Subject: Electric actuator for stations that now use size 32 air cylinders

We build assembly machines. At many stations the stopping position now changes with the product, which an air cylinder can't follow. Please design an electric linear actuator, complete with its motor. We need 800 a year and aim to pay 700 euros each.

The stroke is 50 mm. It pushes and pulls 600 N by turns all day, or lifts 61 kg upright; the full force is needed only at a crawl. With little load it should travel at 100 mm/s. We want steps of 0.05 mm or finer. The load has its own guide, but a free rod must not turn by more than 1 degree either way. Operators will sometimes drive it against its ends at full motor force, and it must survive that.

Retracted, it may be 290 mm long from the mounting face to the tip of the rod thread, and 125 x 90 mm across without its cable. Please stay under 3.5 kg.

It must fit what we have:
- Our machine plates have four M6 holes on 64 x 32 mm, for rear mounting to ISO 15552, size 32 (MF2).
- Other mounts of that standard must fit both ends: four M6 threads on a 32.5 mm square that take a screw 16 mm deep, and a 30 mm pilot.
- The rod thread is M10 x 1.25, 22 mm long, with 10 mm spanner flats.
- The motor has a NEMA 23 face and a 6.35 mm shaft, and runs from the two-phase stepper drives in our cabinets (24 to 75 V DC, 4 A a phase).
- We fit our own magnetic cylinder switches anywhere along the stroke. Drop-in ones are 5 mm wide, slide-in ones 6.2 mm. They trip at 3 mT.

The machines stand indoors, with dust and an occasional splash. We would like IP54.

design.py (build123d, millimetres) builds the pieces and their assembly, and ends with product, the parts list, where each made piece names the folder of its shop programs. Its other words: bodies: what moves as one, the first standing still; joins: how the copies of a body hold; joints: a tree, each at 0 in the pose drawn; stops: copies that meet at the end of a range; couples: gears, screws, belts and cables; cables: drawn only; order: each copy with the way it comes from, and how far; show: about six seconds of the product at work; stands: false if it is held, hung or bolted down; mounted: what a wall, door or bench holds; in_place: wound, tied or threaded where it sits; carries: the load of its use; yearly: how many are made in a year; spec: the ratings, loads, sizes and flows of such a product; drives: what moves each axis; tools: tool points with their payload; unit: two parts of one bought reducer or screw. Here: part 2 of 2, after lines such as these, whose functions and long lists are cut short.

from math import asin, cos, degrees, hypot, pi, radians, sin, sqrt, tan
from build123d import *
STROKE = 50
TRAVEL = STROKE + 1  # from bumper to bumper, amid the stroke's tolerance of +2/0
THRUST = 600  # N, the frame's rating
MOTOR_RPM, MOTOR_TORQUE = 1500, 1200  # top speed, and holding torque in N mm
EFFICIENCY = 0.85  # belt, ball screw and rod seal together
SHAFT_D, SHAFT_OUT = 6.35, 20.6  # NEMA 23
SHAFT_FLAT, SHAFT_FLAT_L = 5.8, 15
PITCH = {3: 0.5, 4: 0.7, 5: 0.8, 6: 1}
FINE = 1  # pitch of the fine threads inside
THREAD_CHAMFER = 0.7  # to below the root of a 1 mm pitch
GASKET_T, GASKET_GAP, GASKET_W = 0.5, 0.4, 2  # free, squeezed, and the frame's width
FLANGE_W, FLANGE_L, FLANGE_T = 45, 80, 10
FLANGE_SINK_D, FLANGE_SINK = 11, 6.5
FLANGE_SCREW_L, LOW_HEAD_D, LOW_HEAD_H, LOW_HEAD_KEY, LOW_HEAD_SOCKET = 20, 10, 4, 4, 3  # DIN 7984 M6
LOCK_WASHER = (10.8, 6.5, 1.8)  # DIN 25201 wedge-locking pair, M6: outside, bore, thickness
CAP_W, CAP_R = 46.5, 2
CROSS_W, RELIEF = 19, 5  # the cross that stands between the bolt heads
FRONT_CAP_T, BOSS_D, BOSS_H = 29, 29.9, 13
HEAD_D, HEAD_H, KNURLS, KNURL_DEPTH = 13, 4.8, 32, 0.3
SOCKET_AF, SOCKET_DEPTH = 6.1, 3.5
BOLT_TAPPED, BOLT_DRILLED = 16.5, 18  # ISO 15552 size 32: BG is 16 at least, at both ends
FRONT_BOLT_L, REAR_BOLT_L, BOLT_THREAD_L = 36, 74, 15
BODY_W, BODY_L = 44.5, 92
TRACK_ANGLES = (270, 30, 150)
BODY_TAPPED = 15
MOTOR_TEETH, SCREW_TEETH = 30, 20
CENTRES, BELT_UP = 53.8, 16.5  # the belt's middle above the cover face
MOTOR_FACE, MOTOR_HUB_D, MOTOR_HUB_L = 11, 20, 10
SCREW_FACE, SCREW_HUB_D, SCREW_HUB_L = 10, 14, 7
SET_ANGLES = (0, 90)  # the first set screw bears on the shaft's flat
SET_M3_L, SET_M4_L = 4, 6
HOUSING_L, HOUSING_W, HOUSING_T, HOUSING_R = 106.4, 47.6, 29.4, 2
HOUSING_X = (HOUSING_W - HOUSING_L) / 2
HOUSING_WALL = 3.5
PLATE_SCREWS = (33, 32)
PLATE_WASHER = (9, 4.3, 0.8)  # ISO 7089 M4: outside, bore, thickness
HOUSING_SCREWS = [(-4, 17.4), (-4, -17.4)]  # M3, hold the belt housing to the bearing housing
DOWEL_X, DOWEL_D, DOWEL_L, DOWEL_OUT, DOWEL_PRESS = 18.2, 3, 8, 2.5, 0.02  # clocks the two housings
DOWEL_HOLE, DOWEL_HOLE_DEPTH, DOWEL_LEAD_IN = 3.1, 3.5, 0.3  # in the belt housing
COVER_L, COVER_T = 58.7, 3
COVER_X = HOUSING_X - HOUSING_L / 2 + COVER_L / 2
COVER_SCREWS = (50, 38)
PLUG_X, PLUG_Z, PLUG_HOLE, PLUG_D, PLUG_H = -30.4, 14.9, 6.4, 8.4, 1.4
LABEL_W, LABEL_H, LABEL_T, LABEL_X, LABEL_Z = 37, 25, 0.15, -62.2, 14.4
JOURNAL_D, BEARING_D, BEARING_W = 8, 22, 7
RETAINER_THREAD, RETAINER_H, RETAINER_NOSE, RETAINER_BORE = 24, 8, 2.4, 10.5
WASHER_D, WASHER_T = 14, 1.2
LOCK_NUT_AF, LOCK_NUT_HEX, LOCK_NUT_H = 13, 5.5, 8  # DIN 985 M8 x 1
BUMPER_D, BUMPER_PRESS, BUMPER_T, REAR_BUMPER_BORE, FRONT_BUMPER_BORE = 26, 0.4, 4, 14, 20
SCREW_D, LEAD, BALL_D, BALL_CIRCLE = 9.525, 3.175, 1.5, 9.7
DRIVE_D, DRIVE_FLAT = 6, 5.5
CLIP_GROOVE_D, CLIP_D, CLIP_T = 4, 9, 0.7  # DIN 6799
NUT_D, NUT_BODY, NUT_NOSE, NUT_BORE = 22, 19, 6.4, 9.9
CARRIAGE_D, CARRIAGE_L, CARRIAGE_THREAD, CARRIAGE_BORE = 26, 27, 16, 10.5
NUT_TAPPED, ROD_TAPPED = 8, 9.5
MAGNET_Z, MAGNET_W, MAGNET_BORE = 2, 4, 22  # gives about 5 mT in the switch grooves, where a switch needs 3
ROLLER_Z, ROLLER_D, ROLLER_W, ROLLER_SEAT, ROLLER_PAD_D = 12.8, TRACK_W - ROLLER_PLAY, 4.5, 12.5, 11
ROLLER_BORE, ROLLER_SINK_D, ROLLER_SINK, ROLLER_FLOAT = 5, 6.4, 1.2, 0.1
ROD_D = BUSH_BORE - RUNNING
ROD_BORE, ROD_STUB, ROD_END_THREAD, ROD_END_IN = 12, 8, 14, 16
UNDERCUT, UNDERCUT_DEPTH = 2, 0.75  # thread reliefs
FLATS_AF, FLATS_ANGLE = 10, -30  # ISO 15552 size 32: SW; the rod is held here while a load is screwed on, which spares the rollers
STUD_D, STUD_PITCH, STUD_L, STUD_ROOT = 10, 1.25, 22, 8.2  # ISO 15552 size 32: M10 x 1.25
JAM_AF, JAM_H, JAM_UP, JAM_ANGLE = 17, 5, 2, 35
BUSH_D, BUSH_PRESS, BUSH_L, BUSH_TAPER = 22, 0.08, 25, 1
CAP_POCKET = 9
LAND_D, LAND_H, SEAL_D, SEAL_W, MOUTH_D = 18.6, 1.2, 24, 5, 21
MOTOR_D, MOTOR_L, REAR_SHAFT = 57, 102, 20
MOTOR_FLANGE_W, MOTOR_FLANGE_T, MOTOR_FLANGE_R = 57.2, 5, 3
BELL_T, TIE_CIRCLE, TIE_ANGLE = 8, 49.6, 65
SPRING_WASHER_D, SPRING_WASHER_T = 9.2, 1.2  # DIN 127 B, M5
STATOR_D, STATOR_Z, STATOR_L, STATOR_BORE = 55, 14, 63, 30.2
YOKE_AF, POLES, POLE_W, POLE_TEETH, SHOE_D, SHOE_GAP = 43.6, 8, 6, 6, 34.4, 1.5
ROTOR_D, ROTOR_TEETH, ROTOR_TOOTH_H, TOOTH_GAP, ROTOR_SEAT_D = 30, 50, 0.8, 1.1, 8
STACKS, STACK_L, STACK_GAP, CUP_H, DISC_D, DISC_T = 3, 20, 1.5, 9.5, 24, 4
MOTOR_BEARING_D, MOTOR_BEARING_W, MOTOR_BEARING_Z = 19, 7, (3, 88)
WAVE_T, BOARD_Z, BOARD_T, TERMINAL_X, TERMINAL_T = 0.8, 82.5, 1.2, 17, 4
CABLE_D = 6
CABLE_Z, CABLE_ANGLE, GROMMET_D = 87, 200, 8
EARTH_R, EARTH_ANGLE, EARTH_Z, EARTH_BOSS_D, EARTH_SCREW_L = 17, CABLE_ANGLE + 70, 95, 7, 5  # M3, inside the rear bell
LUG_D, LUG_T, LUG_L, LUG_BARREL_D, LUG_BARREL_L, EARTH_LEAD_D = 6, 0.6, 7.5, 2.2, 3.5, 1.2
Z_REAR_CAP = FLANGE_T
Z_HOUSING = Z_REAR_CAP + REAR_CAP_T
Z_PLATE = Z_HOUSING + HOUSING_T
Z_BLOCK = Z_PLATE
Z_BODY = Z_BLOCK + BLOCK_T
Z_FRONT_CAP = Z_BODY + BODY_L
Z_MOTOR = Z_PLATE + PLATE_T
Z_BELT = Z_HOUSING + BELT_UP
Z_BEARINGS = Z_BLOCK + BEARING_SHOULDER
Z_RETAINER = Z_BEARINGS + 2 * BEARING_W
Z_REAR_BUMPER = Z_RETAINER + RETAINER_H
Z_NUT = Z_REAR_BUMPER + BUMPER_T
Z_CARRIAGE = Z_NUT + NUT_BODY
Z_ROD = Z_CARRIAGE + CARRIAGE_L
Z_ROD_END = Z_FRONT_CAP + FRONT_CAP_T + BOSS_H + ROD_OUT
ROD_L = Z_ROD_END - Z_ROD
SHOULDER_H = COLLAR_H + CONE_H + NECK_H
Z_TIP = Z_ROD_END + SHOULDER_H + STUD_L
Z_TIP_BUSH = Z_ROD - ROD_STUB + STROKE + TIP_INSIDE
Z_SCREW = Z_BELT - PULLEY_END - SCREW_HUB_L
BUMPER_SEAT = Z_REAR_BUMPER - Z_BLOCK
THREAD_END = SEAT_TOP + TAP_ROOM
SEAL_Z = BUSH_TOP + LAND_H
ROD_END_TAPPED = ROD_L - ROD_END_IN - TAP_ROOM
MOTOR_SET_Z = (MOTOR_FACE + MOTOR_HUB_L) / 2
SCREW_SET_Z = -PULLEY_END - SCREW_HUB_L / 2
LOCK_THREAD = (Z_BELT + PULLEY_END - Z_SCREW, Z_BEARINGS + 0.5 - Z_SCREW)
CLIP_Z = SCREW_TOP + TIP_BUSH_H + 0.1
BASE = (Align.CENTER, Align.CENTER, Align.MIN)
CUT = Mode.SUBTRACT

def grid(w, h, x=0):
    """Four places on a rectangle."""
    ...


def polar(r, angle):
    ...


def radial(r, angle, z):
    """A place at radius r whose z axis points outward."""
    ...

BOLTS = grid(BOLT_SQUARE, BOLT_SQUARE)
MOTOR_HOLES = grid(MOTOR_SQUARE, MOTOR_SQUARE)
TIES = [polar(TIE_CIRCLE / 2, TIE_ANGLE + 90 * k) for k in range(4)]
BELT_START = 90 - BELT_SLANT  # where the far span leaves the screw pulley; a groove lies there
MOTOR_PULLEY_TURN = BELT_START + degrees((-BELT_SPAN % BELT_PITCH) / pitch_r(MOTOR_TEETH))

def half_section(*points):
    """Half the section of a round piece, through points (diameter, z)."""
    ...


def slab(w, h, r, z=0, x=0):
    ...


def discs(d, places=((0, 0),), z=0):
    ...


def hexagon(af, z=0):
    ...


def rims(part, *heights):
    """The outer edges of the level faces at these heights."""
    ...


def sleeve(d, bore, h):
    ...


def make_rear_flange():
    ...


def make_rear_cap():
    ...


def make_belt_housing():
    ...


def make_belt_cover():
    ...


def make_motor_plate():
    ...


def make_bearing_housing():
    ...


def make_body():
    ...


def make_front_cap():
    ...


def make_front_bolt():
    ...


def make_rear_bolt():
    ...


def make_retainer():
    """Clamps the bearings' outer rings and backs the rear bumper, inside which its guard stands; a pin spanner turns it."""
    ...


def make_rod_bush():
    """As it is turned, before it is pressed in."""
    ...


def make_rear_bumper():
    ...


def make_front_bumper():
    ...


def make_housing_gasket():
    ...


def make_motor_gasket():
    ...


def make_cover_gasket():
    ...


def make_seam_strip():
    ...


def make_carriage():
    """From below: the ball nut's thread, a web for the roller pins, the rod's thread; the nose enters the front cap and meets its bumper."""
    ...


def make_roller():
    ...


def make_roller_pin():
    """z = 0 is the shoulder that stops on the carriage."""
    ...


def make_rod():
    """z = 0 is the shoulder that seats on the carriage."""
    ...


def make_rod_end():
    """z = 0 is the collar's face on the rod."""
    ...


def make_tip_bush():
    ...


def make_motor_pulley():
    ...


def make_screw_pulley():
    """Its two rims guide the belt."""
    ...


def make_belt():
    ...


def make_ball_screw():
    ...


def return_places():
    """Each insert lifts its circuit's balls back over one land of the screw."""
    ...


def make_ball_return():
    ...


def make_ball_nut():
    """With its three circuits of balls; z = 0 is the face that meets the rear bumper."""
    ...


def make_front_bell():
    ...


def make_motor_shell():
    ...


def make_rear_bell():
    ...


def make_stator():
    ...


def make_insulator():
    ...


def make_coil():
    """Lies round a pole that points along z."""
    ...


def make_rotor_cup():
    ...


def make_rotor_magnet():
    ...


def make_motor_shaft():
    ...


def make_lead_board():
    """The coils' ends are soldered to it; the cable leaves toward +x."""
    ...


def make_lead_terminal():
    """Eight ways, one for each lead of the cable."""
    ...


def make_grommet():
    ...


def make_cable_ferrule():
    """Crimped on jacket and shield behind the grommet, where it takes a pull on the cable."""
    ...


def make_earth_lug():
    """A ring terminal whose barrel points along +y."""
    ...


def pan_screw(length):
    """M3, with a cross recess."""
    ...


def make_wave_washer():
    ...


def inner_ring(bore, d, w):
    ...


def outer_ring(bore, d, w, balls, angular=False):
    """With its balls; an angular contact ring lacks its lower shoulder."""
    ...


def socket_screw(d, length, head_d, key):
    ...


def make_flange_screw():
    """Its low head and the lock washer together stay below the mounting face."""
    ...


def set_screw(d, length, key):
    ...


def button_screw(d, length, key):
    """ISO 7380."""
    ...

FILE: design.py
def thin_nut(d, af, h):
    corner = af / cos(radians(30))
    bevel = (corner - af) / 2 * tan(radians(35))
    with BuildPart() as nut:
        revolve(half_section((d, 0), (af - 0.2, 0), (corner + 0.1, bevel), (corner + 0.1, h - bevel), (af - 0.2, h), (d, h)))
        extrude(hexagon(af), h, mode=Mode.INTERSECT)
    return nut.part


def make_lock_nut():
    """The hexagon, then the collar that holds the nylon ring."""
    with BuildPart() as nut:
        add(thin_nut(JOURNAL_D, LOCK_NUT_AF, LOCK_NUT_HEX))
        with Locations((0, 0, LOCK_NUT_HEX)):
            add(sleeve(LOCK_NUT_AF - 0.6, JOURNAL_D, LOCK_NUT_H - LOCK_NUT_HEX))
        fillet(rims(nut, LOCK_NUT_H), 1)
    return nut.part


def make_dowel():
    with BuildPart() as dowel:
        extrude(discs(DOWEL_D), DOWEL_L)
        chamfer(rims(dowel, 0, DOWEL_L), DOWEL_LEAD_IN)
    return dowel.part


def make_spring_washer():
    with BuildPart() as washer:
        add(sleeve(SPRING_WASHER_D, 5.1, SPRING_WASHER_T))
        with Locations((SPRING_WASHER_D / 2, 0)):
            Box(SPRING_WASHER_D, 0.5, SPRING_WASHER_T, align=BASE, mode=CUT)
    return washer.part


def make_clip():
    with BuildPart() as clip:
        add(sleeve(CLIP_D, CLIP_GROOVE_D, CLIP_T))
        with BuildSketch():
            Polygon((0, -1.67), (1.2, -1.67), (5, -2.4), (5, 2.4), (1.2, 1.67), (0, 1.67), align=None)
        extrude(amount=CLIP_T, mode=CUT)
    return clip.part


def make_magnet():
    """Half of the ring."""
    with BuildPart() as magnet:
        revolve(half_section((MAGNET_BORE, 0.05), (CARRIAGE_D - 0.2, 0.05), (CARRIAGE_D - 0.2, MAGNET_W - 0.05), (MAGNET_BORE, MAGNET_W - 0.05)), revolution_arc=178)
    return magnet.part


def make_rod_seal():
    """A sealing lip inward and a wiper lip outward, both drawn into the rod."""
    lip = ROD_D - 0.5
    with BuildPart() as seal:
        revolve(half_section(
            (lip, 0.6), (lip + 1.8, 0.2), (21, 2.2), (22.4, 0), (SEAL_D + 0.4, 0.2), (SEAL_D, 2.5), (SEAL_D, SEAL_W), (MOUTH_D - 0.2, SEAL_W),
            (19.4, SEAL_W + 1.8), (lip, SEAL_W + 1.8), (18.8, SEAL_W - 0.6), (18.8, 2.8)))
    return seal.part


def make_plug():
    """Two soft ribs grip the hole."""
    r, rib = PLUG_HOLE / 2, PLUG_HOLE / 2 + 0.2
    with BuildPart() as plug:
        with BuildSketch(Plane.XZ):
            with BuildLine():
                Polyline((0, PLUG_H), (0, 0), (r - 1.2, 0), (r - 1.2, -3.6), (r - 0.4, -3.6), (rib, -2.6), (r, -2.2), (rib, -1.2), (r, -0.8), (r, 0), (PLUG_D / 2, 0), (PLUG_D / 2, 0.3))
                TangentArc((0, PLUG_H), (PLUG_D / 2, 0.3), tangent=(1, 0))
            make_face()
        revolve()
    return plug.part


def make_label():
    with BuildPart() as label:
        extrude(slab(LABEL_W, LABEL_H, 2), LABEL_T)
    return label.part


if __name__ == "__main__":
    FLIP = Rot(180, 0, 0)
    MOTOR = Pos(-CENTRES, 0, Z_MOTOR)
    ROTOR = MOTOR * Rot(0, 0, MOTOR_PULLEY_TURN)
    STATOR = MOTOR * Rot(0, 0, TIE_ANGLE)
    EARTH = MOTOR * Rot(0, 0, EARTH_ANGLE) * Pos(EARTH_R, 0, EARTH_Z) * FLIP
    SCREW_TURN = Rot(0, 0, BELT_START)
    SIDE = Pos(0, -HOUSING_W / 2, Z_HOUSING) * Rot(90, 0, 0)
    SQUEEZE = (GASKET_T - GASKET_GAP) / 2
    Z_COVER = Z_HOUSING - COVER_T
    SEAM_X = (COVER_X + COVER_L / 2 - CAP_W / 2) / 2
    Z_STACKS = [STATOR_Z + k * (STACK_L + STACK_GAP) for k in range(STACKS)]

    front_bolt, rear_bolt, roller, roller_pin, magnet = make_front_bolt(), make_rear_bolt(), make_roller(), make_roller_pin(), make_magnet()
    thrust_inner, thrust_outer = inner_ring(JOURNAL_D, BEARING_D, BEARING_W), outer_ring(JOURNAL_D, BEARING_D, BEARING_W, 8, angular=True)
    motor_inner, motor_outer = inner_ring(SHAFT_D, MOTOR_BEARING_D, MOTOR_BEARING_W), outer_ring(SHAFT_D, MOTOR_BEARING_D, MOTOR_BEARING_W, 6)
    washer, plate_washer, spring_washer = sleeve(WASHER_D, JOURNAL_D + 0.05, WASHER_T), sleeve(*PLATE_WASHER), make_spring_washer()
    flange_screw, lock_washer = make_flange_screw(), sleeve(*LOCK_WASHER)
    motor_screw, housing_screw = socket_screw(5, 12, 8.5, 4), socket_screw(3, 10, 5.5, 2.5)
    cover_screw, plate_screw, set_m3, set_m4 = button_screw(3, 10, 2), button_screw(4, 10, 2.5), set_screw(3, SET_M3_L, 1.5), set_screw(4, SET_M4_L, 2)
    ball_return = make_ball_return()
    insulator, coil, cup, rotor_magnet, tie_screw = make_insulator(), make_coil(), make_rotor_cup(), make_rotor_magnet(), pan_screw(MOTOR_L - 2)

    assembly = Compound(children=[
        Pos(0, 0, 0) * make_rear_flange(),  # Rear flange-1
        *[Pos(x, y, FLANGE_SINK) * FLIP * lock_washer for x, y in BOLTS],  # Flange lock washer
        *[Pos(x, y, FLANGE_SINK - LOCK_WASHER[2]) * FLIP * flange_screw for x, y in BOLTS],  # Flange screw
        Pos(0, 0, Z_REAR_CAP) * make_rear_cap(),  # Rear cap-1
        *[Pos(x, y, Z_REAR_CAP + RELIEF) * FLIP * rear_bolt for x, y in BOLTS],  # Rear bolt
        Pos(HOUSING_X, 0, Z_HOUSING - SQUEEZE) * make_cover_gasket(),  # Cover gasket-1
        Pos(SEAM_X, 0, Z_COVER) * make_seam_strip(),  # Seam strip-1
        Pos(COVER_X, 0, Z_COVER) * make_belt_cover(),  # Belt cover-1
        *[Pos(x, y, Z_COVER) * FLIP * cover_screw for x, y in grid(*COVER_SCREWS, COVER_X)],  # Cover screw
        Pos(0, 0, Z_HOUSING) * make_belt_housing(),  # Belt housing-1
        SIDE * Pos(PLUG_X, PLUG_Z) * make_plug(),  # Plug-1
        SIDE * Pos(LABEL_X, LABEL_Z) * make_label(),  # Label-1
        Pos(0, 0, Z_BLOCK - SQUEEZE) * make_housing_gasket(),  # Housing gasket-1
        Pos(0, 0, Z_BLOCK) * make_bearing_housing(),  # Bearing housing-1
        Pos(DOWEL_X, 0, Z_BLOCK - DOWEL_OUT) * make_dowel(),  # Housing dowel-1
        *[Pos(x, y, Z_BLOCK - HOUSING_WALL) * FLIP * housing_screw for x, y in HOUSING_SCREWS],  # Housing screw
        *[place * thrust_outer for place in (Pos(0, 0, Z_BEARINGS), Pos(0, 0, Z_RETAINER) * FLIP)],  # Thrust bearing outer ring
        *[Pos(0, 0, Z_BEARINGS + k * BEARING_W) * thrust_inner for k in range(2)],  # Thrust bearing inner ring
        Pos(0, 0, Z_RETAINER) * make_retainer(),  # Retainer-1
        Pos(0, 0, Z_REAR_BUMPER) * make_rear_bumper(),  # Rear bumper-1
        Pos(0, 0, Z_BODY) * make_body(),  # Body-1
        Pos(0, 0, Z_FRONT_CAP) * make_front_cap(),  # Front cap-1
        *[Pos(x, y, Z_FRONT_CAP + FRONT_CAP_T - RELIEF) * front_bolt for x, y in BOLTS],  # Front bolt
        Pos(0, 0, Z_FRONT_CAP + CAP_POCKET - BUMPER_T) * make_front_bumper(),  # Front bumper-1
        Pos(0, 0, Z_FRONT_CAP + CAP_POCKET) * make_rod_bush(),  # Rod bush-1
        Pos(0, 0, Z_FRONT_CAP + SEAL_Z) * make_rod_seal(),  # Rod seal-1
        Pos(0, 0, Z_SCREW) * SCREW_TURN * make_ball_screw(),  # Ball screw-1
        *[Pos(0, 0, z) * washer for z in (Z_RETAINER, Z_BEARINGS - WASHER_T)],  # Bearing washer
        Pos(0, 0, Z_BEARINGS - WASHER_T) * FLIP * make_lock_nut(),  # Lock nut-1
        Pos(0, 0, Z_TIP_BUSH) * make_tip_bush(),  # Tip bush-1
        Pos(0, 0, Z_SCREW + CLIP_Z) * make_clip(),  # Tip clip-1
        Pos(0, 0, Z_BELT) * SCREW_TURN * make_screw_pulley(),  # Screw pulley-1
        *[radial(r + SET_M3_L, BELT_START + a, Z_BELT + SCREW_SET_Z) * set_m3 for r, a in zip((DRIVE_FLAT - DRIVE_D / 2, DRIVE_D / 2), SET_ANGLES)],  # Screw pulley set screw
        Pos(0, 0, Z_NUT) * make_ball_nut(),  # Ball nut-1
        *[Pos(0, 0, Z_NUT) * place * ball_return for place in return_places()],  # Ball return
        Pos(0, 0, Z_CARRIAGE) * make_carriage(),  # Carriage-1
        *[Pos(0, 0, Z_CARRIAGE + MAGNET_Z) * Rot(0, 0, a) * magnet for a in (1, 181)],  # Magnet
        *[radial(ROLLER_SEAT + ROLLER_FLOAT, a, Z_CARRIAGE + ROLLER_Z) * roller for a in TRACK_ANGLES],  # Roller
        *[radial(ROLLER_SEAT, a, Z_CARRIAGE + ROLLER_Z) * roller_pin for a in TRACK_ANGLES],  # Roller pin
        Pos(0, 0, Z_ROD) * make_rod(),  # Rod-1
        Pos(0, 0, Z_ROD_END) * Rot(0, 0, FLATS_ANGLE) * make_rod_end(),  # Rod end-1
        Pos(0, 0, Z_ROD_END + SHOULDER_H + JAM_UP) * Rot(0, 0, JAM_ANGLE) * thin_nut(STUD_D, JAM_AF, JAM_H),  # Jam nut-1
        Pos(0, 0, Z_BELT) * make_belt(),  # Belt-1
        Pos(-CENTRES, 0, Z_BELT) * Rot(0, 0, MOTOR_PULLEY_TURN) * make_motor_pulley(),  # Motor pulley-1
        *[ROTOR * radial(r + SET_M4_L, a, Z_BELT + MOTOR_SET_Z - Z_MOTOR) * set_m4 for r, a in zip((SHAFT_FLAT - SHAFT_D / 2, SHAFT_D / 2), SET_ANGLES)],  # Motor pulley set screw
        Pos(-CENTRES, 0, Z_PLATE) * make_motor_plate(),  # Motor plate-1
        *[Pos(x, y, Z_PLATE - HOUSING_WALL) * FLIP * plate_washer for x, y in grid(*PLATE_SCREWS, -CENTRES)],  # Plate washer
        *[Pos(x, y, Z_PLATE - HOUSING_WALL - PLATE_WASHER[2]) * FLIP * plate_screw for x, y in grid(*PLATE_SCREWS, -CENTRES)],  # Plate screw
        MOTOR * Pos(0, 0, -GASKET_GAP - SQUEEZE) * make_motor_gasket(),  # Motor gasket-1
        *[MOTOR * Pos(x, y, MOTOR_FLANGE_T) * spring_washer for x, y in MOTOR_HOLES],  # Spring washer
        *[MOTOR * Pos(x, y, MOTOR_FLANGE_T + SPRING_WASHER_T) * motor_screw for x, y in MOTOR_HOLES],  # Motor screw
        MOTOR * make_front_bell(),  # Motor front bell-1
        MOTOR * make_motor_shell(),  # Motor shell-1
        MOTOR * make_rear_bell(),  # Motor rear bell-1
        *[MOTOR * Pos(x, y, MOTOR_L) * tie_screw for x, y in TIES],  # Motor tie screw
        STATOR * Pos(0, 0, STATOR_Z) * make_stator(),  # Motor stator-1
        *[STATOR * place * insulator for place in (Pos(0, 0, STATOR_Z + STATOR_L), Pos(0, 0, STATOR_Z) * FLIP)],  # Motor insulator
        *[STATOR * radial(SHOE_D / 2 + 0.1, k * 360 / POLES, STATOR_Z + STATOR_L / 2) * coil for k in range(POLES)],  # Motor coil
        MOTOR * Rot(0, 0, CABLE_ANGLE) * Pos(0, 0, BOARD_Z) * make_lead_board(),  # Motor lead board-1
        MOTOR * Rot(0, 0, CABLE_ANGLE) * Pos(TERMINAL_X, 0, BOARD_Z + BOARD_T) * make_lead_terminal(),  # Motor lead terminal-1
        MOTOR * radial(0, CABLE_ANGLE, CABLE_Z) * make_grommet(),  # Motor grommet-1
        MOTOR * radial(0, CABLE_ANGLE, CABLE_Z) * make_cable_ferrule(),  # Motor cable ferrule-1
        EARTH * make_earth_lug(),  # Motor earth lug-1
        EARTH * Pos(0, 0, LUG_T) * pan_screw(EARTH_SCREW_L),  # Motor earth screw-1
        *[MOTOR * Pos(0, 0, z) * motor_outer for z in MOTOR_BEARING_Z],  # Motor bearing outer ring
        MOTOR * Pos(0, 0, MOTOR_BEARING_Z[1] + MOTOR_BEARING_W) * make_wave_washer(),  # Motor wave washer-1
        ROTOR * make_motor_shaft(),  # Motor shaft-1
        *[ROTOR * Pos(0, 0, z) * motor_inner for z in MOTOR_BEARING_Z],  # Motor bearing inner ring
        *[ROTOR * Pos(0, 0, z) * place * cup for z in Z_STACKS for place in (Pos(), Pos(0, 0, STACK_L) * Rot(0, 0, 180 / ROTOR_TEETH) * FLIP)],  # Motor rotor cup
        *[ROTOR * Pos(0, 0, z + (STACK_L - DISC_T) / 2) * rotor_magnet for z in Z_STACKS],  # Motor rotor magnet
    ])


def copies(name, count):
    return [f"{name}-{k + 1}" for k in range(count)]


def thread(male, d, pitch, start, end, at=(0, 0)):
    return {"male": male, "d": d, "pitch": pitch, "from": [*at, start], "to": [*at, end]}


def made(folder, material, finish, **more):
    return {"folder": folder, "material": material, "finish": finish, **more}


def motor_part(material, finish, grams):
    return {"bought": "hybrid stepper motor NEMA 23, 57 x 102, double shaft, 1.8 deg, 1.2 N m, 4 A", "material": material, "finish": finish, "grams": grams}


def bolt_threads(length):
    return [thread(True, 6, PITCH[6], -length, BOLT_THREAD_L - length), thread(False, 6, PITCH[6], HEAD_H - SOCKET_DEPTH, HEAD_H - BOLT_TAPPED)]


def pulley(teeth, kind, bore, hub_d, screw, z, grams):
    """A stock pulley with two tapped holes in its hub."""
    holes = [{"male": False, "d": screw, "pitch": PITCH[screw], "from": [*polar(hub_d / 2, a), z], "to": [*polar(bore / 2, a), z]} for a in SET_ANGLES]
    return {"bought": f"timing pulley HTD {teeth}-3M-09, {kind}, bore {bore}, anodised", "material": ALUMINIUM, "finish": "aluminium", "grams": grams, "threads": holes}


ALUMINIUM, FREE_STEEL, BLACK = "aluminium 6061-T6", "free-cutting steel 11SMnPb30", "black anodised"
BOLT_STEEL = "bolt steel 23MnB4"
BALL_SCREW = "ball screw 9.525 x 3.175 with nut and machined ends, balls selected to leave no play"
THRUST_BEARING = "angular contact ball bearing 708 A DB, 8 x 22 x 7"  # a matched pair, back to back: clamped face to face, it has its ground-in preload
MOTOR_FIXED = ["Motor front bell-1", "Motor shell-1", "Motor rear bell-1", "Motor stator-1", "Motor lead board-1", "Motor lead terminal-1", "Motor grommet-1", "Motor wave washer-1",
               "Motor cable ferrule-1", "Motor earth lug-1", "Motor earth screw-1",
               *copies("Motor tie screw", 4), *copies("Motor insulator", 2), *copies("Motor coil", POLES), *copies("Motor bearing outer ring", 2)]
MOTOR_ROTOR = ["Motor shaft-1", *copies("Motor bearing inner ring", 2), *copies("Motor rotor cup", 2 * STACKS), *copies("Motor rotor magnet", STACKS)]
UP, DOWN = [0, 0, 1], [0, 0, -1]
TRAVEL_A_TURN = MOTOR_TEETH / SCREW_TEETH * LEAD
ROD_SPEED = round(MOTOR_RPM / 60 * TRAVEL_A_TURN)
STALL_THRUST = int(2 * pi * MOTOR_TORQUE * EFFICIENCY / TRAVEL_A_TURN)
WORKING_THRUST = STALL_THRUST // 2  # an open-loop stepper is worked at half its torque


def outward(angle):
    return [*polar(1, angle), 0]


def on_cable_exit(r):
    x, y = polar(r, CABLE_ANGLE)
    return ["frame", [x - CENTRES, y, Z_MOTOR + CABLE_Z], outward(CABLE_ANGLE)]


def in_motor(angle, point, way):
    """A point of a lead inside the motor, given in axes that are turned by this angle."""
    x, y, z = Vector(point).rotate(Axis.Z, angle)
    return ["frame", [x - CENTRES, y, Z_MOTOR + z], list(Vector(way).rotate(Axis.Z, angle))]


def put(names, way, travel):
    return {"put": [names] if isinstance(names, str) else names, "from": way, "travel": travel}


product = {
    "name": "Electric cylinder, size 32, with parallel stepper motor",
    "yearly": 800,
    "pieces": {
        "Rear flange": made("rear_flange", "mild steel S235", "blackened steel"),
        "Rear cap": made("rear_cap", ALUMINIUM, BLACK),
        "Belt housing": made("belt_housing", ALUMINIUM, BLACK),
        "Belt cover": made("belt_cover", "aluminium 5052-H32", BLACK),
        "Motor plate": made("motor_plate", ALUMINIUM, BLACK),
        "Bearing housing": made("bearing_housing", ALUMINIUM, BLACK, threads=[thread(False, RETAINER_THREAD, FINE, BUMPER_SEAT, THREAD_END)]),
        "Body": made("body", "aluminium 6063-T6", "aluminium", threads=[
            thread(False, 6, PITCH[6], a, b, at) for at in BOLTS for a, b in ((0, BODY_TAPPED), (BODY_L, BODY_L - BODY_TAPPED))]),
        "Front cap": made("front_cap", ALUMINIUM, BLACK),
        "Front bolt": made("front_bolt", BOLT_STEEL, "zinc steel", threads=bolt_threads(FRONT_BOLT_L)),
        "Rear bolt": made("rear_bolt", BOLT_STEEL, "zinc steel", threads=bolt_threads(REAR_BOLT_L)),
        "Retainer": made("retainer", FREE_STEEL, "blackened steel", threads=[thread(True, RETAINER_THREAD, FINE, RETAINER_NOSE + THREAD_CHAMFER, RETAINER_H)]),
        "Rod bush": made("rod_bush", "acetal (POM)", "white plastic"),
        "Rear bumper": made("rear_bumper", "TPU", "black rubber"),
        "Front bumper": made("front_bumper", "TPU", "black rubber"),
        "Cover gasket": made("cover_gasket", "rubber NBR", "black rubber"),
        "Housing gasket": made("housing_gasket", "rubber NBR", "black rubber"),
        "Motor gasket": made("motor_gasket", "rubber NBR", "black rubber"),
        "Carriage": made("carriage", ALUMINIUM, "aluminium", threads=[
            thread(False, CARRIAGE_THREAD, FINE, 0, NUT_TAPPED), thread(False, CARRIAGE_THREAD, FINE, CARRIAGE_L, CARRIAGE_L - ROD_TAPPED)]),
        "Roller": made("roller", "acetal (POM)", "white plastic"),
        "Roller pin": made("roller_pin", "stainless steel 303", "stainless steel"),
        "Rod": made("rod", "stainless steel 304", "polished stainless steel", threads=[
            thread(True, CARRIAGE_THREAD, FINE, -ROD_STUB, -UNDERCUT), thread(False, ROD_END_THREAD, FINE, ROD_L, ROD_END_TAPPED)]),
        "Rod end": made("rod_end", "stainless steel 303", "stainless steel", threads=[
            thread(True, ROD_END_THREAD, FINE, -ROD_END_IN, -UNDERCUT), thread(True, STUD_D, STUD_PITCH, SHOULDER_H + STUD_L, SHOULDER_H + UNDERCUT)]),
        "Tip bush": made("tip_bush", "acetal (POM)", "white plastic"),
        "Motor pulley": pulley(MOTOR_TEETH, "plain", SHAFT_D, MOTOR_HUB_D, 4, MOTOR_SET_Z, 23),
        "Screw pulley": pulley(SCREW_TEETH, "two flanges", DRIVE_D, SCREW_HUB_D, 3, SCREW_SET_Z, 9),
        "Belt": {"bought": "timing belt HTD 183-3M-9", "material": "rubber CR", "finish": "black rubber", "grams": 4},
        "Ball screw": {"bought": BALL_SCREW, "material": "alloy steel 42CrMo4", "finish": "steel", "grams": 62, "threads": [thread(True, JOURNAL_D, FINE, *LOCK_THREAD)]},
        "Ball nut": {"bought": BALL_SCREW, "material": "bearing steel 100Cr6", "finish": "steel", "grams": 47,
                     "threads": [thread(True, CARRIAGE_THREAD, FINE, NUT_BODY + NUT_NOSE, NUT_BODY)]},
        "Ball return": {"bought": BALL_SCREW, "material": "acetal (POM)", "finish": "orange plastic", "grams": 0.1},
        "Thrust bearing outer ring": {"bought": THRUST_BEARING, "material": "bearing steel 100Cr6", "finish": "steel", "grams": 8},
        "Thrust bearing inner ring": {"bought": THRUST_BEARING, "material": "bearing steel 100Cr6", "finish": "steel", "grams": 4},
        "Bearing washer": {"bought": "support washer DIN 988, 8 x 14 x 1.2", "material": "spring steel", "finish": "steel", "grams": 1},
        "Lock nut": {"bought": "self-locking nut DIN 985, M8 x 1", "material": "steel", "finish": "zinc steel", "grams": 5, "threads": [thread(False, JOURNAL_D, FINE, 0, LOCK_NUT_H)]},
        "Tip clip": {"bought": "DIN6799 4"},
        "Magnet": {"bought": "bonded neodymium magnet, half ring 26 x 22 x 4, axial, 0.65 T", "material": "neodymium", "finish": "dark grey plastic", "grams": 1.6},
        "Rod seal": {"bought": "rod seal and wiper 18 x 24 x 5, polyurethane", "material": "TPU", "finish": "black rubber", "grams": 1},
        "Plug": {"bought": "ribbed push-in plug for a 6.4 hole", "material": "TPE", "finish": "black plastic", "grams": 0.2},
        "Seam strip": {"bought": "self-adhesive closed-cell EPDM foam tape 3 x 1", "material": "foam", "finish": "black rubber", "grams": 0.02},
        "Label": {"bought": "self-adhesive rating label 37 x 25, metallised film", "material": "PET", "finish": "#cfd0d8 plastic", "grams": 0.2},
        "Jam nut": {"bought": "jam nut DIN 439, M10 x 1.25", "material": "steel", "finish": "zinc steel", "grams": 7, "threads": [thread(False, STUD_D, STUD_PITCH, 0, JAM_H)]},
        "Flange screw": {"bought": "low-head socket cap screw DIN 7984, M6 x 20", "material": "steel", "finish": "blackened steel", "grams": 5.7,
                         "threads": [thread(True, 6, PITCH[6], 0, -FLANGE_SCREW_L)]},
        "Flange lock washer": {"bought": "wedge-locking washer pair DIN 25201, M6, 6.5 x 10.8 x 1.8", "material": "steel", "finish": "zinc steel", "grams": 0.7},
        "Cover screw": {"bought": "ISO7380 M3x10", "finish": "zinc steel"},
        "Housing screw": {"bought": "ISO4762 M3x10"},
        "Housing dowel": {"bought": "ISO2338 3x8"},
        "Plate screw": {"bought": "ISO7380 M4x10"},
        "Plate washer": {"bought": "ISO7089 M4"},
        "Motor screw": {"bought": "ISO4762 M5x12", "finish": "zinc steel"},
        "Spring washer": {"bought": "spring washer DIN 127 B, M5", "material": "spring steel", "finish": "zinc steel", "grams": 0.4},
        "Screw pulley set screw": {"bought": "ISO4026 M3x4"},
        "Motor pulley set screw": {"bought": "ISO4026 M4x6"},
        "Motor front bell": motor_part("aluminium A380", "aluminium", 52),
        "Motor shell": motor_part("steel DC01", "black paint", 120),
        "Motor rear bell": motor_part("aluminium A380", "aluminium", 45),
        "Motor tie screw": motor_part("steel", "zinc steel", 5),
        "Motor stator": motor_part("steel", "steel", 500),
        "Motor insulator": motor_part("PA6", "white plastic", 2),
        "Motor coil": motor_part("copper", "copper", 14),
        "Motor lead board": motor_part("FR4", "green plastic", 1),
        "Motor lead terminal": motor_part("PA6", "white plastic", 1),
        "Motor grommet": motor_part("rubber NBR", "black rubber", 1),
        "Motor cable ferrule": motor_part("brass C260", "brass", 0.4),
        "Motor earth lug": motor_part("copper", "copper", 0.2),
        "Motor earth screw": motor_part("steel", "zinc steel", 0.6),
        "Motor bearing outer ring": motor_part("bearing steel 100Cr6", "steel", 6),
        "Motor bearing inner ring": motor_part("bearing steel 100Cr6", "steel", 3),
        "Motor wave washer": motor_part("spring steel", "blackened steel", 0.15),
        "Motor shaft": motor_part("stainless steel 303", "stainless steel", 46),
        "Motor rotor cup": motor_part("steel", "steel", 40),
        "Motor rotor magnet": motor_part("neodymium", "dark grey paint", 12),
    },
    "bodies": {
        "frame": ["Bearing housing-1"],
        "rod": ["Rod-1", "Rod end-1", "Jam nut-1", "Carriage-1", "Ball nut-1", *copies("Ball return", 3), *copies("Magnet", 2), *copies("Roller pin", 3)],
        "screw": ["Ball screw-1", "Screw pulley-1", "Tip bush-1", "Tip clip-1", "Lock nut-1", *copies("Screw pulley set screw", 2),
                  *copies("Thrust bearing inner ring", 2), *copies("Bearing washer", 2)],
        "rotor": [*MOTOR_ROTOR, "Motor pulley-1", *copies("Motor pulley set screw", 2)],
        **{f"roller {k}": [f"Roller-{k}"] for k in (1, 2, 3)},
    },
    "joins": [
        ["Rod bush-1", "Front cap-1", "press"],
        ["Rod bush-1", "Front cap-1", "snap"],
        ["Front bumper-1", "Front cap-1", "press"],
        ["Rear bumper-1", "Bearing housing-1", "press"],
        ["Housing dowel-1", "Bearing housing-1", "press"],
        ["Plug-1", "Belt housing-1", "press"],
        ["Label-1", "Belt housing-1", "glue"],
        ["Seam strip-1", "Rear cap-1", "glue"],
        *[[pin, "Carriage-1", "press"] for pin in copies("Roller pin", 3)],
        *[[insert, "Ball nut-1", "press"] for insert in copies("Ball return", 3)],
        *[[half, "Carriage-1", "glue"] for half in copies("Magnet", 2)],
        ["Ball nut-1", "Carriage-1", "glue"],
        ["Rod-1", "Carriage-1", "glue"],
        ["Rod end-1", "Rod-1", "glue"],
        ["Retainer-1", "Bearing housing-1", "glue"],
        *[[screw, f"{wheel}-1", "glue"] for wheel in ("Motor pulley", "Screw pulley") for screw in copies(f"{wheel} set screw", 2)],
    ],
    "joints": [
        {"name": "stroke", "type": "slide", "on": "frame", "moves": "rod", "at": [0, 0, Z_FRONT_CAP + CAP_POCKET + BUSH_L / 2], "axis": UP, "range": [0, TRAVEL]},
        {"name": "screw", "type": "hinge", "on": "frame", "moves": "screw", "at": [0, 0, Z_BEARINGS + BEARING_W], "axis": UP},
        {"name": "motor", "type": "hinge", "on": "frame", "moves": "rotor", "at": [-CENTRES, 0, Z_MOTOR + MOTOR_L / 2], "axis": UP},
        # Each roller runs on the flank against which the screw's torque turns the carriage; that flank changes with the load, so no couple turns them
        *[{"name": f"roller {k + 1}", "type": "hinge", "on": "rod", "moves": f"roller {k + 1}", "at": [*polar(ROLLER_SEAT + ROLLER_W / 2, a), Z_CARRIAGE + ROLLER_Z], "axis": outward(a)}
          for k, a in enumerate(TRACK_ANGLES)],
    ],
    "stops": [
        {"joint": "stroke", "at": 0, "between": ["Ball nut-1", "Rear bumper-1"]},
        {"joint": "stroke", "at": TRAVEL, "between": ["Carriage-1", "Front bumper-1"]},
    ],
    # The motor turns the screw and the screw moves the rod; the couples list this chain from the rod backward
    "couples": [
        {"follows": "screw", "drive": "stroke", "ratio": -360 / LEAD, "between": ["Ball screw-1", "Ball nut-1"], "unit": True},
        {"follows": "motor", "drive": "screw", "ratio": SCREW_TEETH / MOTOR_TEETH, "between": ["Motor pulley-1", "Screw pulley-1"], "belt": "Belt-1"},
    ],
    # The forces are those at low speed: a stepper's torque falls toward its top speed
    "drives": [{"joint": "stroke", "by": ["Motor stator-1", "Motor shaft-1"], "rated": WORKING_THRUST, "peak": STALL_THRUST, "speed": ROD_SPEED, "brake": False}],
    "tools": [{"on": "Rod end-1", "at": [0, 0, Z_TIP], "payload_kg": 61}],

    # The one supply rail, 24 to 75 V DC at 4 A a phase, belongs to a microstepping drive in the machine's cabinet; the stop button cuts it there.
    # Motor: phases A and B, two windings of 2 A each, on eight 0.25 mm2 leads in the grey cable, from the lead terminal to that drive.
    # Earth: a ninth, green and yellow lead of that cable joins the drive's earth terminal to the lug in the rear bell; the shield is earthed at the drive.
    # No brake, encoder, fan or switch is fitted. An upright load falls when the power goes, unless the machine holds it by a brake or counterweight of its own.
    # The carriage's magnet trips home and limit switches, which the user drops into the body's grooves or slides in from their windows, and wires to the drive.
    "cables": [{"d": CABLE_D, "finish": "#7d7f86 plastic", "through": [
        on_cable_exit(TERMINAL_X + TERMINAL_T / 2), on_cable_exit(MOTOR_D / 2 + 4),
        ["frame", [-106, 5, 149], [-0.15, 0.92, 0.36]],
        ["frame", [-96, 24, 165], [0.72, 0.35, 0.6]],
        ["frame", [-54, 30, 191], [0.9, 0, 0.43]],
        ["frame", [15, 30, 222], [0.78, 0, 0.63]],
        ["frame", [32, 30, 256], [0.17, 0, 0.98]],
        ["frame", [28, 30, 326], [-0.24, 0, 0.97]],
    ]}, {"d": EARTH_LEAD_D, "finish": "#8fb32a plastic", "through": [  # the earth lead, from the jacket's end to its lug
        in_motor(CABLE_ANGLE, (21, 1.5, CABLE_Z + 1.5), (-0.1, 0.8, 0.6)),
        in_motor(CABLE_ANGLE, (18.5, 8.5, CABLE_Z + 5.5), (-0.55, 0.78, 0.3)),
        in_motor(EARTH_ANGLE, (EARTH_R, -LUG_L, EARTH_Z - 1), (0, 1, 0)),
    ]}],
    "order": [
        {"put": ["Bearing housing-1"]},
        put("Housing dowel-1", DOWN, 10),
        *[put([f"Thrust bearing outer ring-{k}", f"Thrust bearing inner ring-{k}"], UP, 35) for k in (1, 2)],  # each filled to a third with lithium grease, NLGI 2
        put("Bearing washer-1", UP, 20),
        put("Retainer-1", UP, 20),
        put("Rear bumper-1", UP, 10),
        put(["Ball screw-1", "Ball nut-1", *copies("Ball return", 3)], UP, 65),  # the same grease goes on the screw, and the nut is run along it until it is filled
        put("Bearing washer-2", DOWN, 35),
        put("Lock nut-1", DOWN, 35),  # a deep socket turns it, against a spanner on the screw's flats
        put("Screw pulley-1", DOWN, 25),
        *[put(f"Screw pulley set screw-{k + 1}", outward(BELT_START + a), 8) for k, a in enumerate(SET_ANGLES)],
        {"group": "carriage", "steps": [
            {"put": ["Carriage-1"]},
            put("Magnet-1", outward(90), 15), put("Magnet-2", outward(270), 15),
            *[put(f"{piece}-{k + 1}", outward(a), 15) for k, a in enumerate(TRACK_ANGLES) for piece in ("Roller", "Roller pin")]]},
        put("@carriage", UP, 95),
        put("Tip bush-1", UP, 15),
        put("Tip clip-1", outward(180), 10),
        put("Rod-1", UP, 70),
        put("Rod end-1", UP, 15),  # its flats and the ball nut's draw up all three threads between them, before the compound sets
        put("Housing gasket-1", DOWN, 30),
        put("Belt housing-1", DOWN, 35),
        put(copies("Housing screw", 2), DOWN, 40),
        put("Motor plate-1", UP, 30),  # laid on a film of sealing paste that never sets
        put(copies("Plate washer", 4), DOWN, 30),
        put(copies("Plate screw", 4), DOWN, 40),  # dry, and tightened once the belt is on, while the motor is pulled outward with 70 N
        put("Motor gasket-1", UP, 10),
        {"group": "motor", "steps": [
            {"put": [*MOTOR_FIXED, *MOTOR_ROTOR]},
            put("Motor pulley-1", DOWN, 20),
            *[put(f"Motor pulley set screw-{k + 1}", outward(MOTOR_PULLEY_TURN + a), 10) for k, a in enumerate(SET_ANGLES)]]},
        put("@motor", UP, 30),
        put(copies("Spring washer", 4), UP, 10),
        put(copies("Motor screw", 4), UP, 15),
        {"put": ["Belt-1"], "in_place": "threaded"},
        put("Body-1", UP, 190),
        put("Cover gasket-1", DOWN, 10),
        put("Rear cap-1", DOWN, 10),
        put(copies("Rear bolt", 4), DOWN, 85),
        {"group": "front cap", "steps": [{"put": ["Front cap-1"]}, put("Rod bush-1", DOWN, 40), put("Front bumper-1", DOWN, 15), put("Rod seal-1", UP, 10)]},
        put("@front cap", UP, 95),
        put(copies("Front bolt", 4), UP, 45),
        put("Seam strip-1", DOWN, 4),
        put("Belt cover-1", DOWN, 15),  # pushed against the strip as its screws are tightened
        put(copies("Cover screw", 4), DOWN, 15),
        put("Plug-1", outward(270), 8),
        put("Rear flange-1", DOWN, 10),
        put(copies("Flange lock washer", 4), DOWN, 10),  # each pair comes stuck together, cams inward
        put(copies("Flange screw", 4), DOWN, 30),  # tightened to 6 N m
        put("Jam nut-1", UP, 25),  # stands free until the user locks the load with it
        put("Label-1", outward(270), 5),
    ],
    "show": [
        {"move": {"stroke": STROKE}, "seconds": 1.6},
        {"move": {"stroke": 15}, "seconds": 1.2},
        {"move": {"stroke": 35}, "seconds": 1},
        {"move": {"stroke": STROKE}, "seconds": 0.8},
        {"move": {"stroke": 0}, "seconds": 1.6},
    ],
    "carries": [{"on": ["Rod end-1"], "newtons": THRUST}],
    "stands": False,
    "mounted": ["Rear flange-1"],
    "spec": {
        "grams": 3000,
        "size": [None, FLANGE_L, Z_TIP],
        "mates": [["Rod end-1", "M10x1.25"], ["Motor plate-1", "NEMA 23"]],
        "work": [{"drive": "stroke", "by": "motor", "out": "stroke", "travel": STROKE, "newtons": THRUST, "rated": WORKING_THRUST}],  # the motor is rated at the rod, after belt and screw
        "loads": [{"on": "Rod end-1", "newtons": THRUST, "way": way, "at": [0, 0, Z_TIP]} for way in (UP, DOWN)],
    },
}
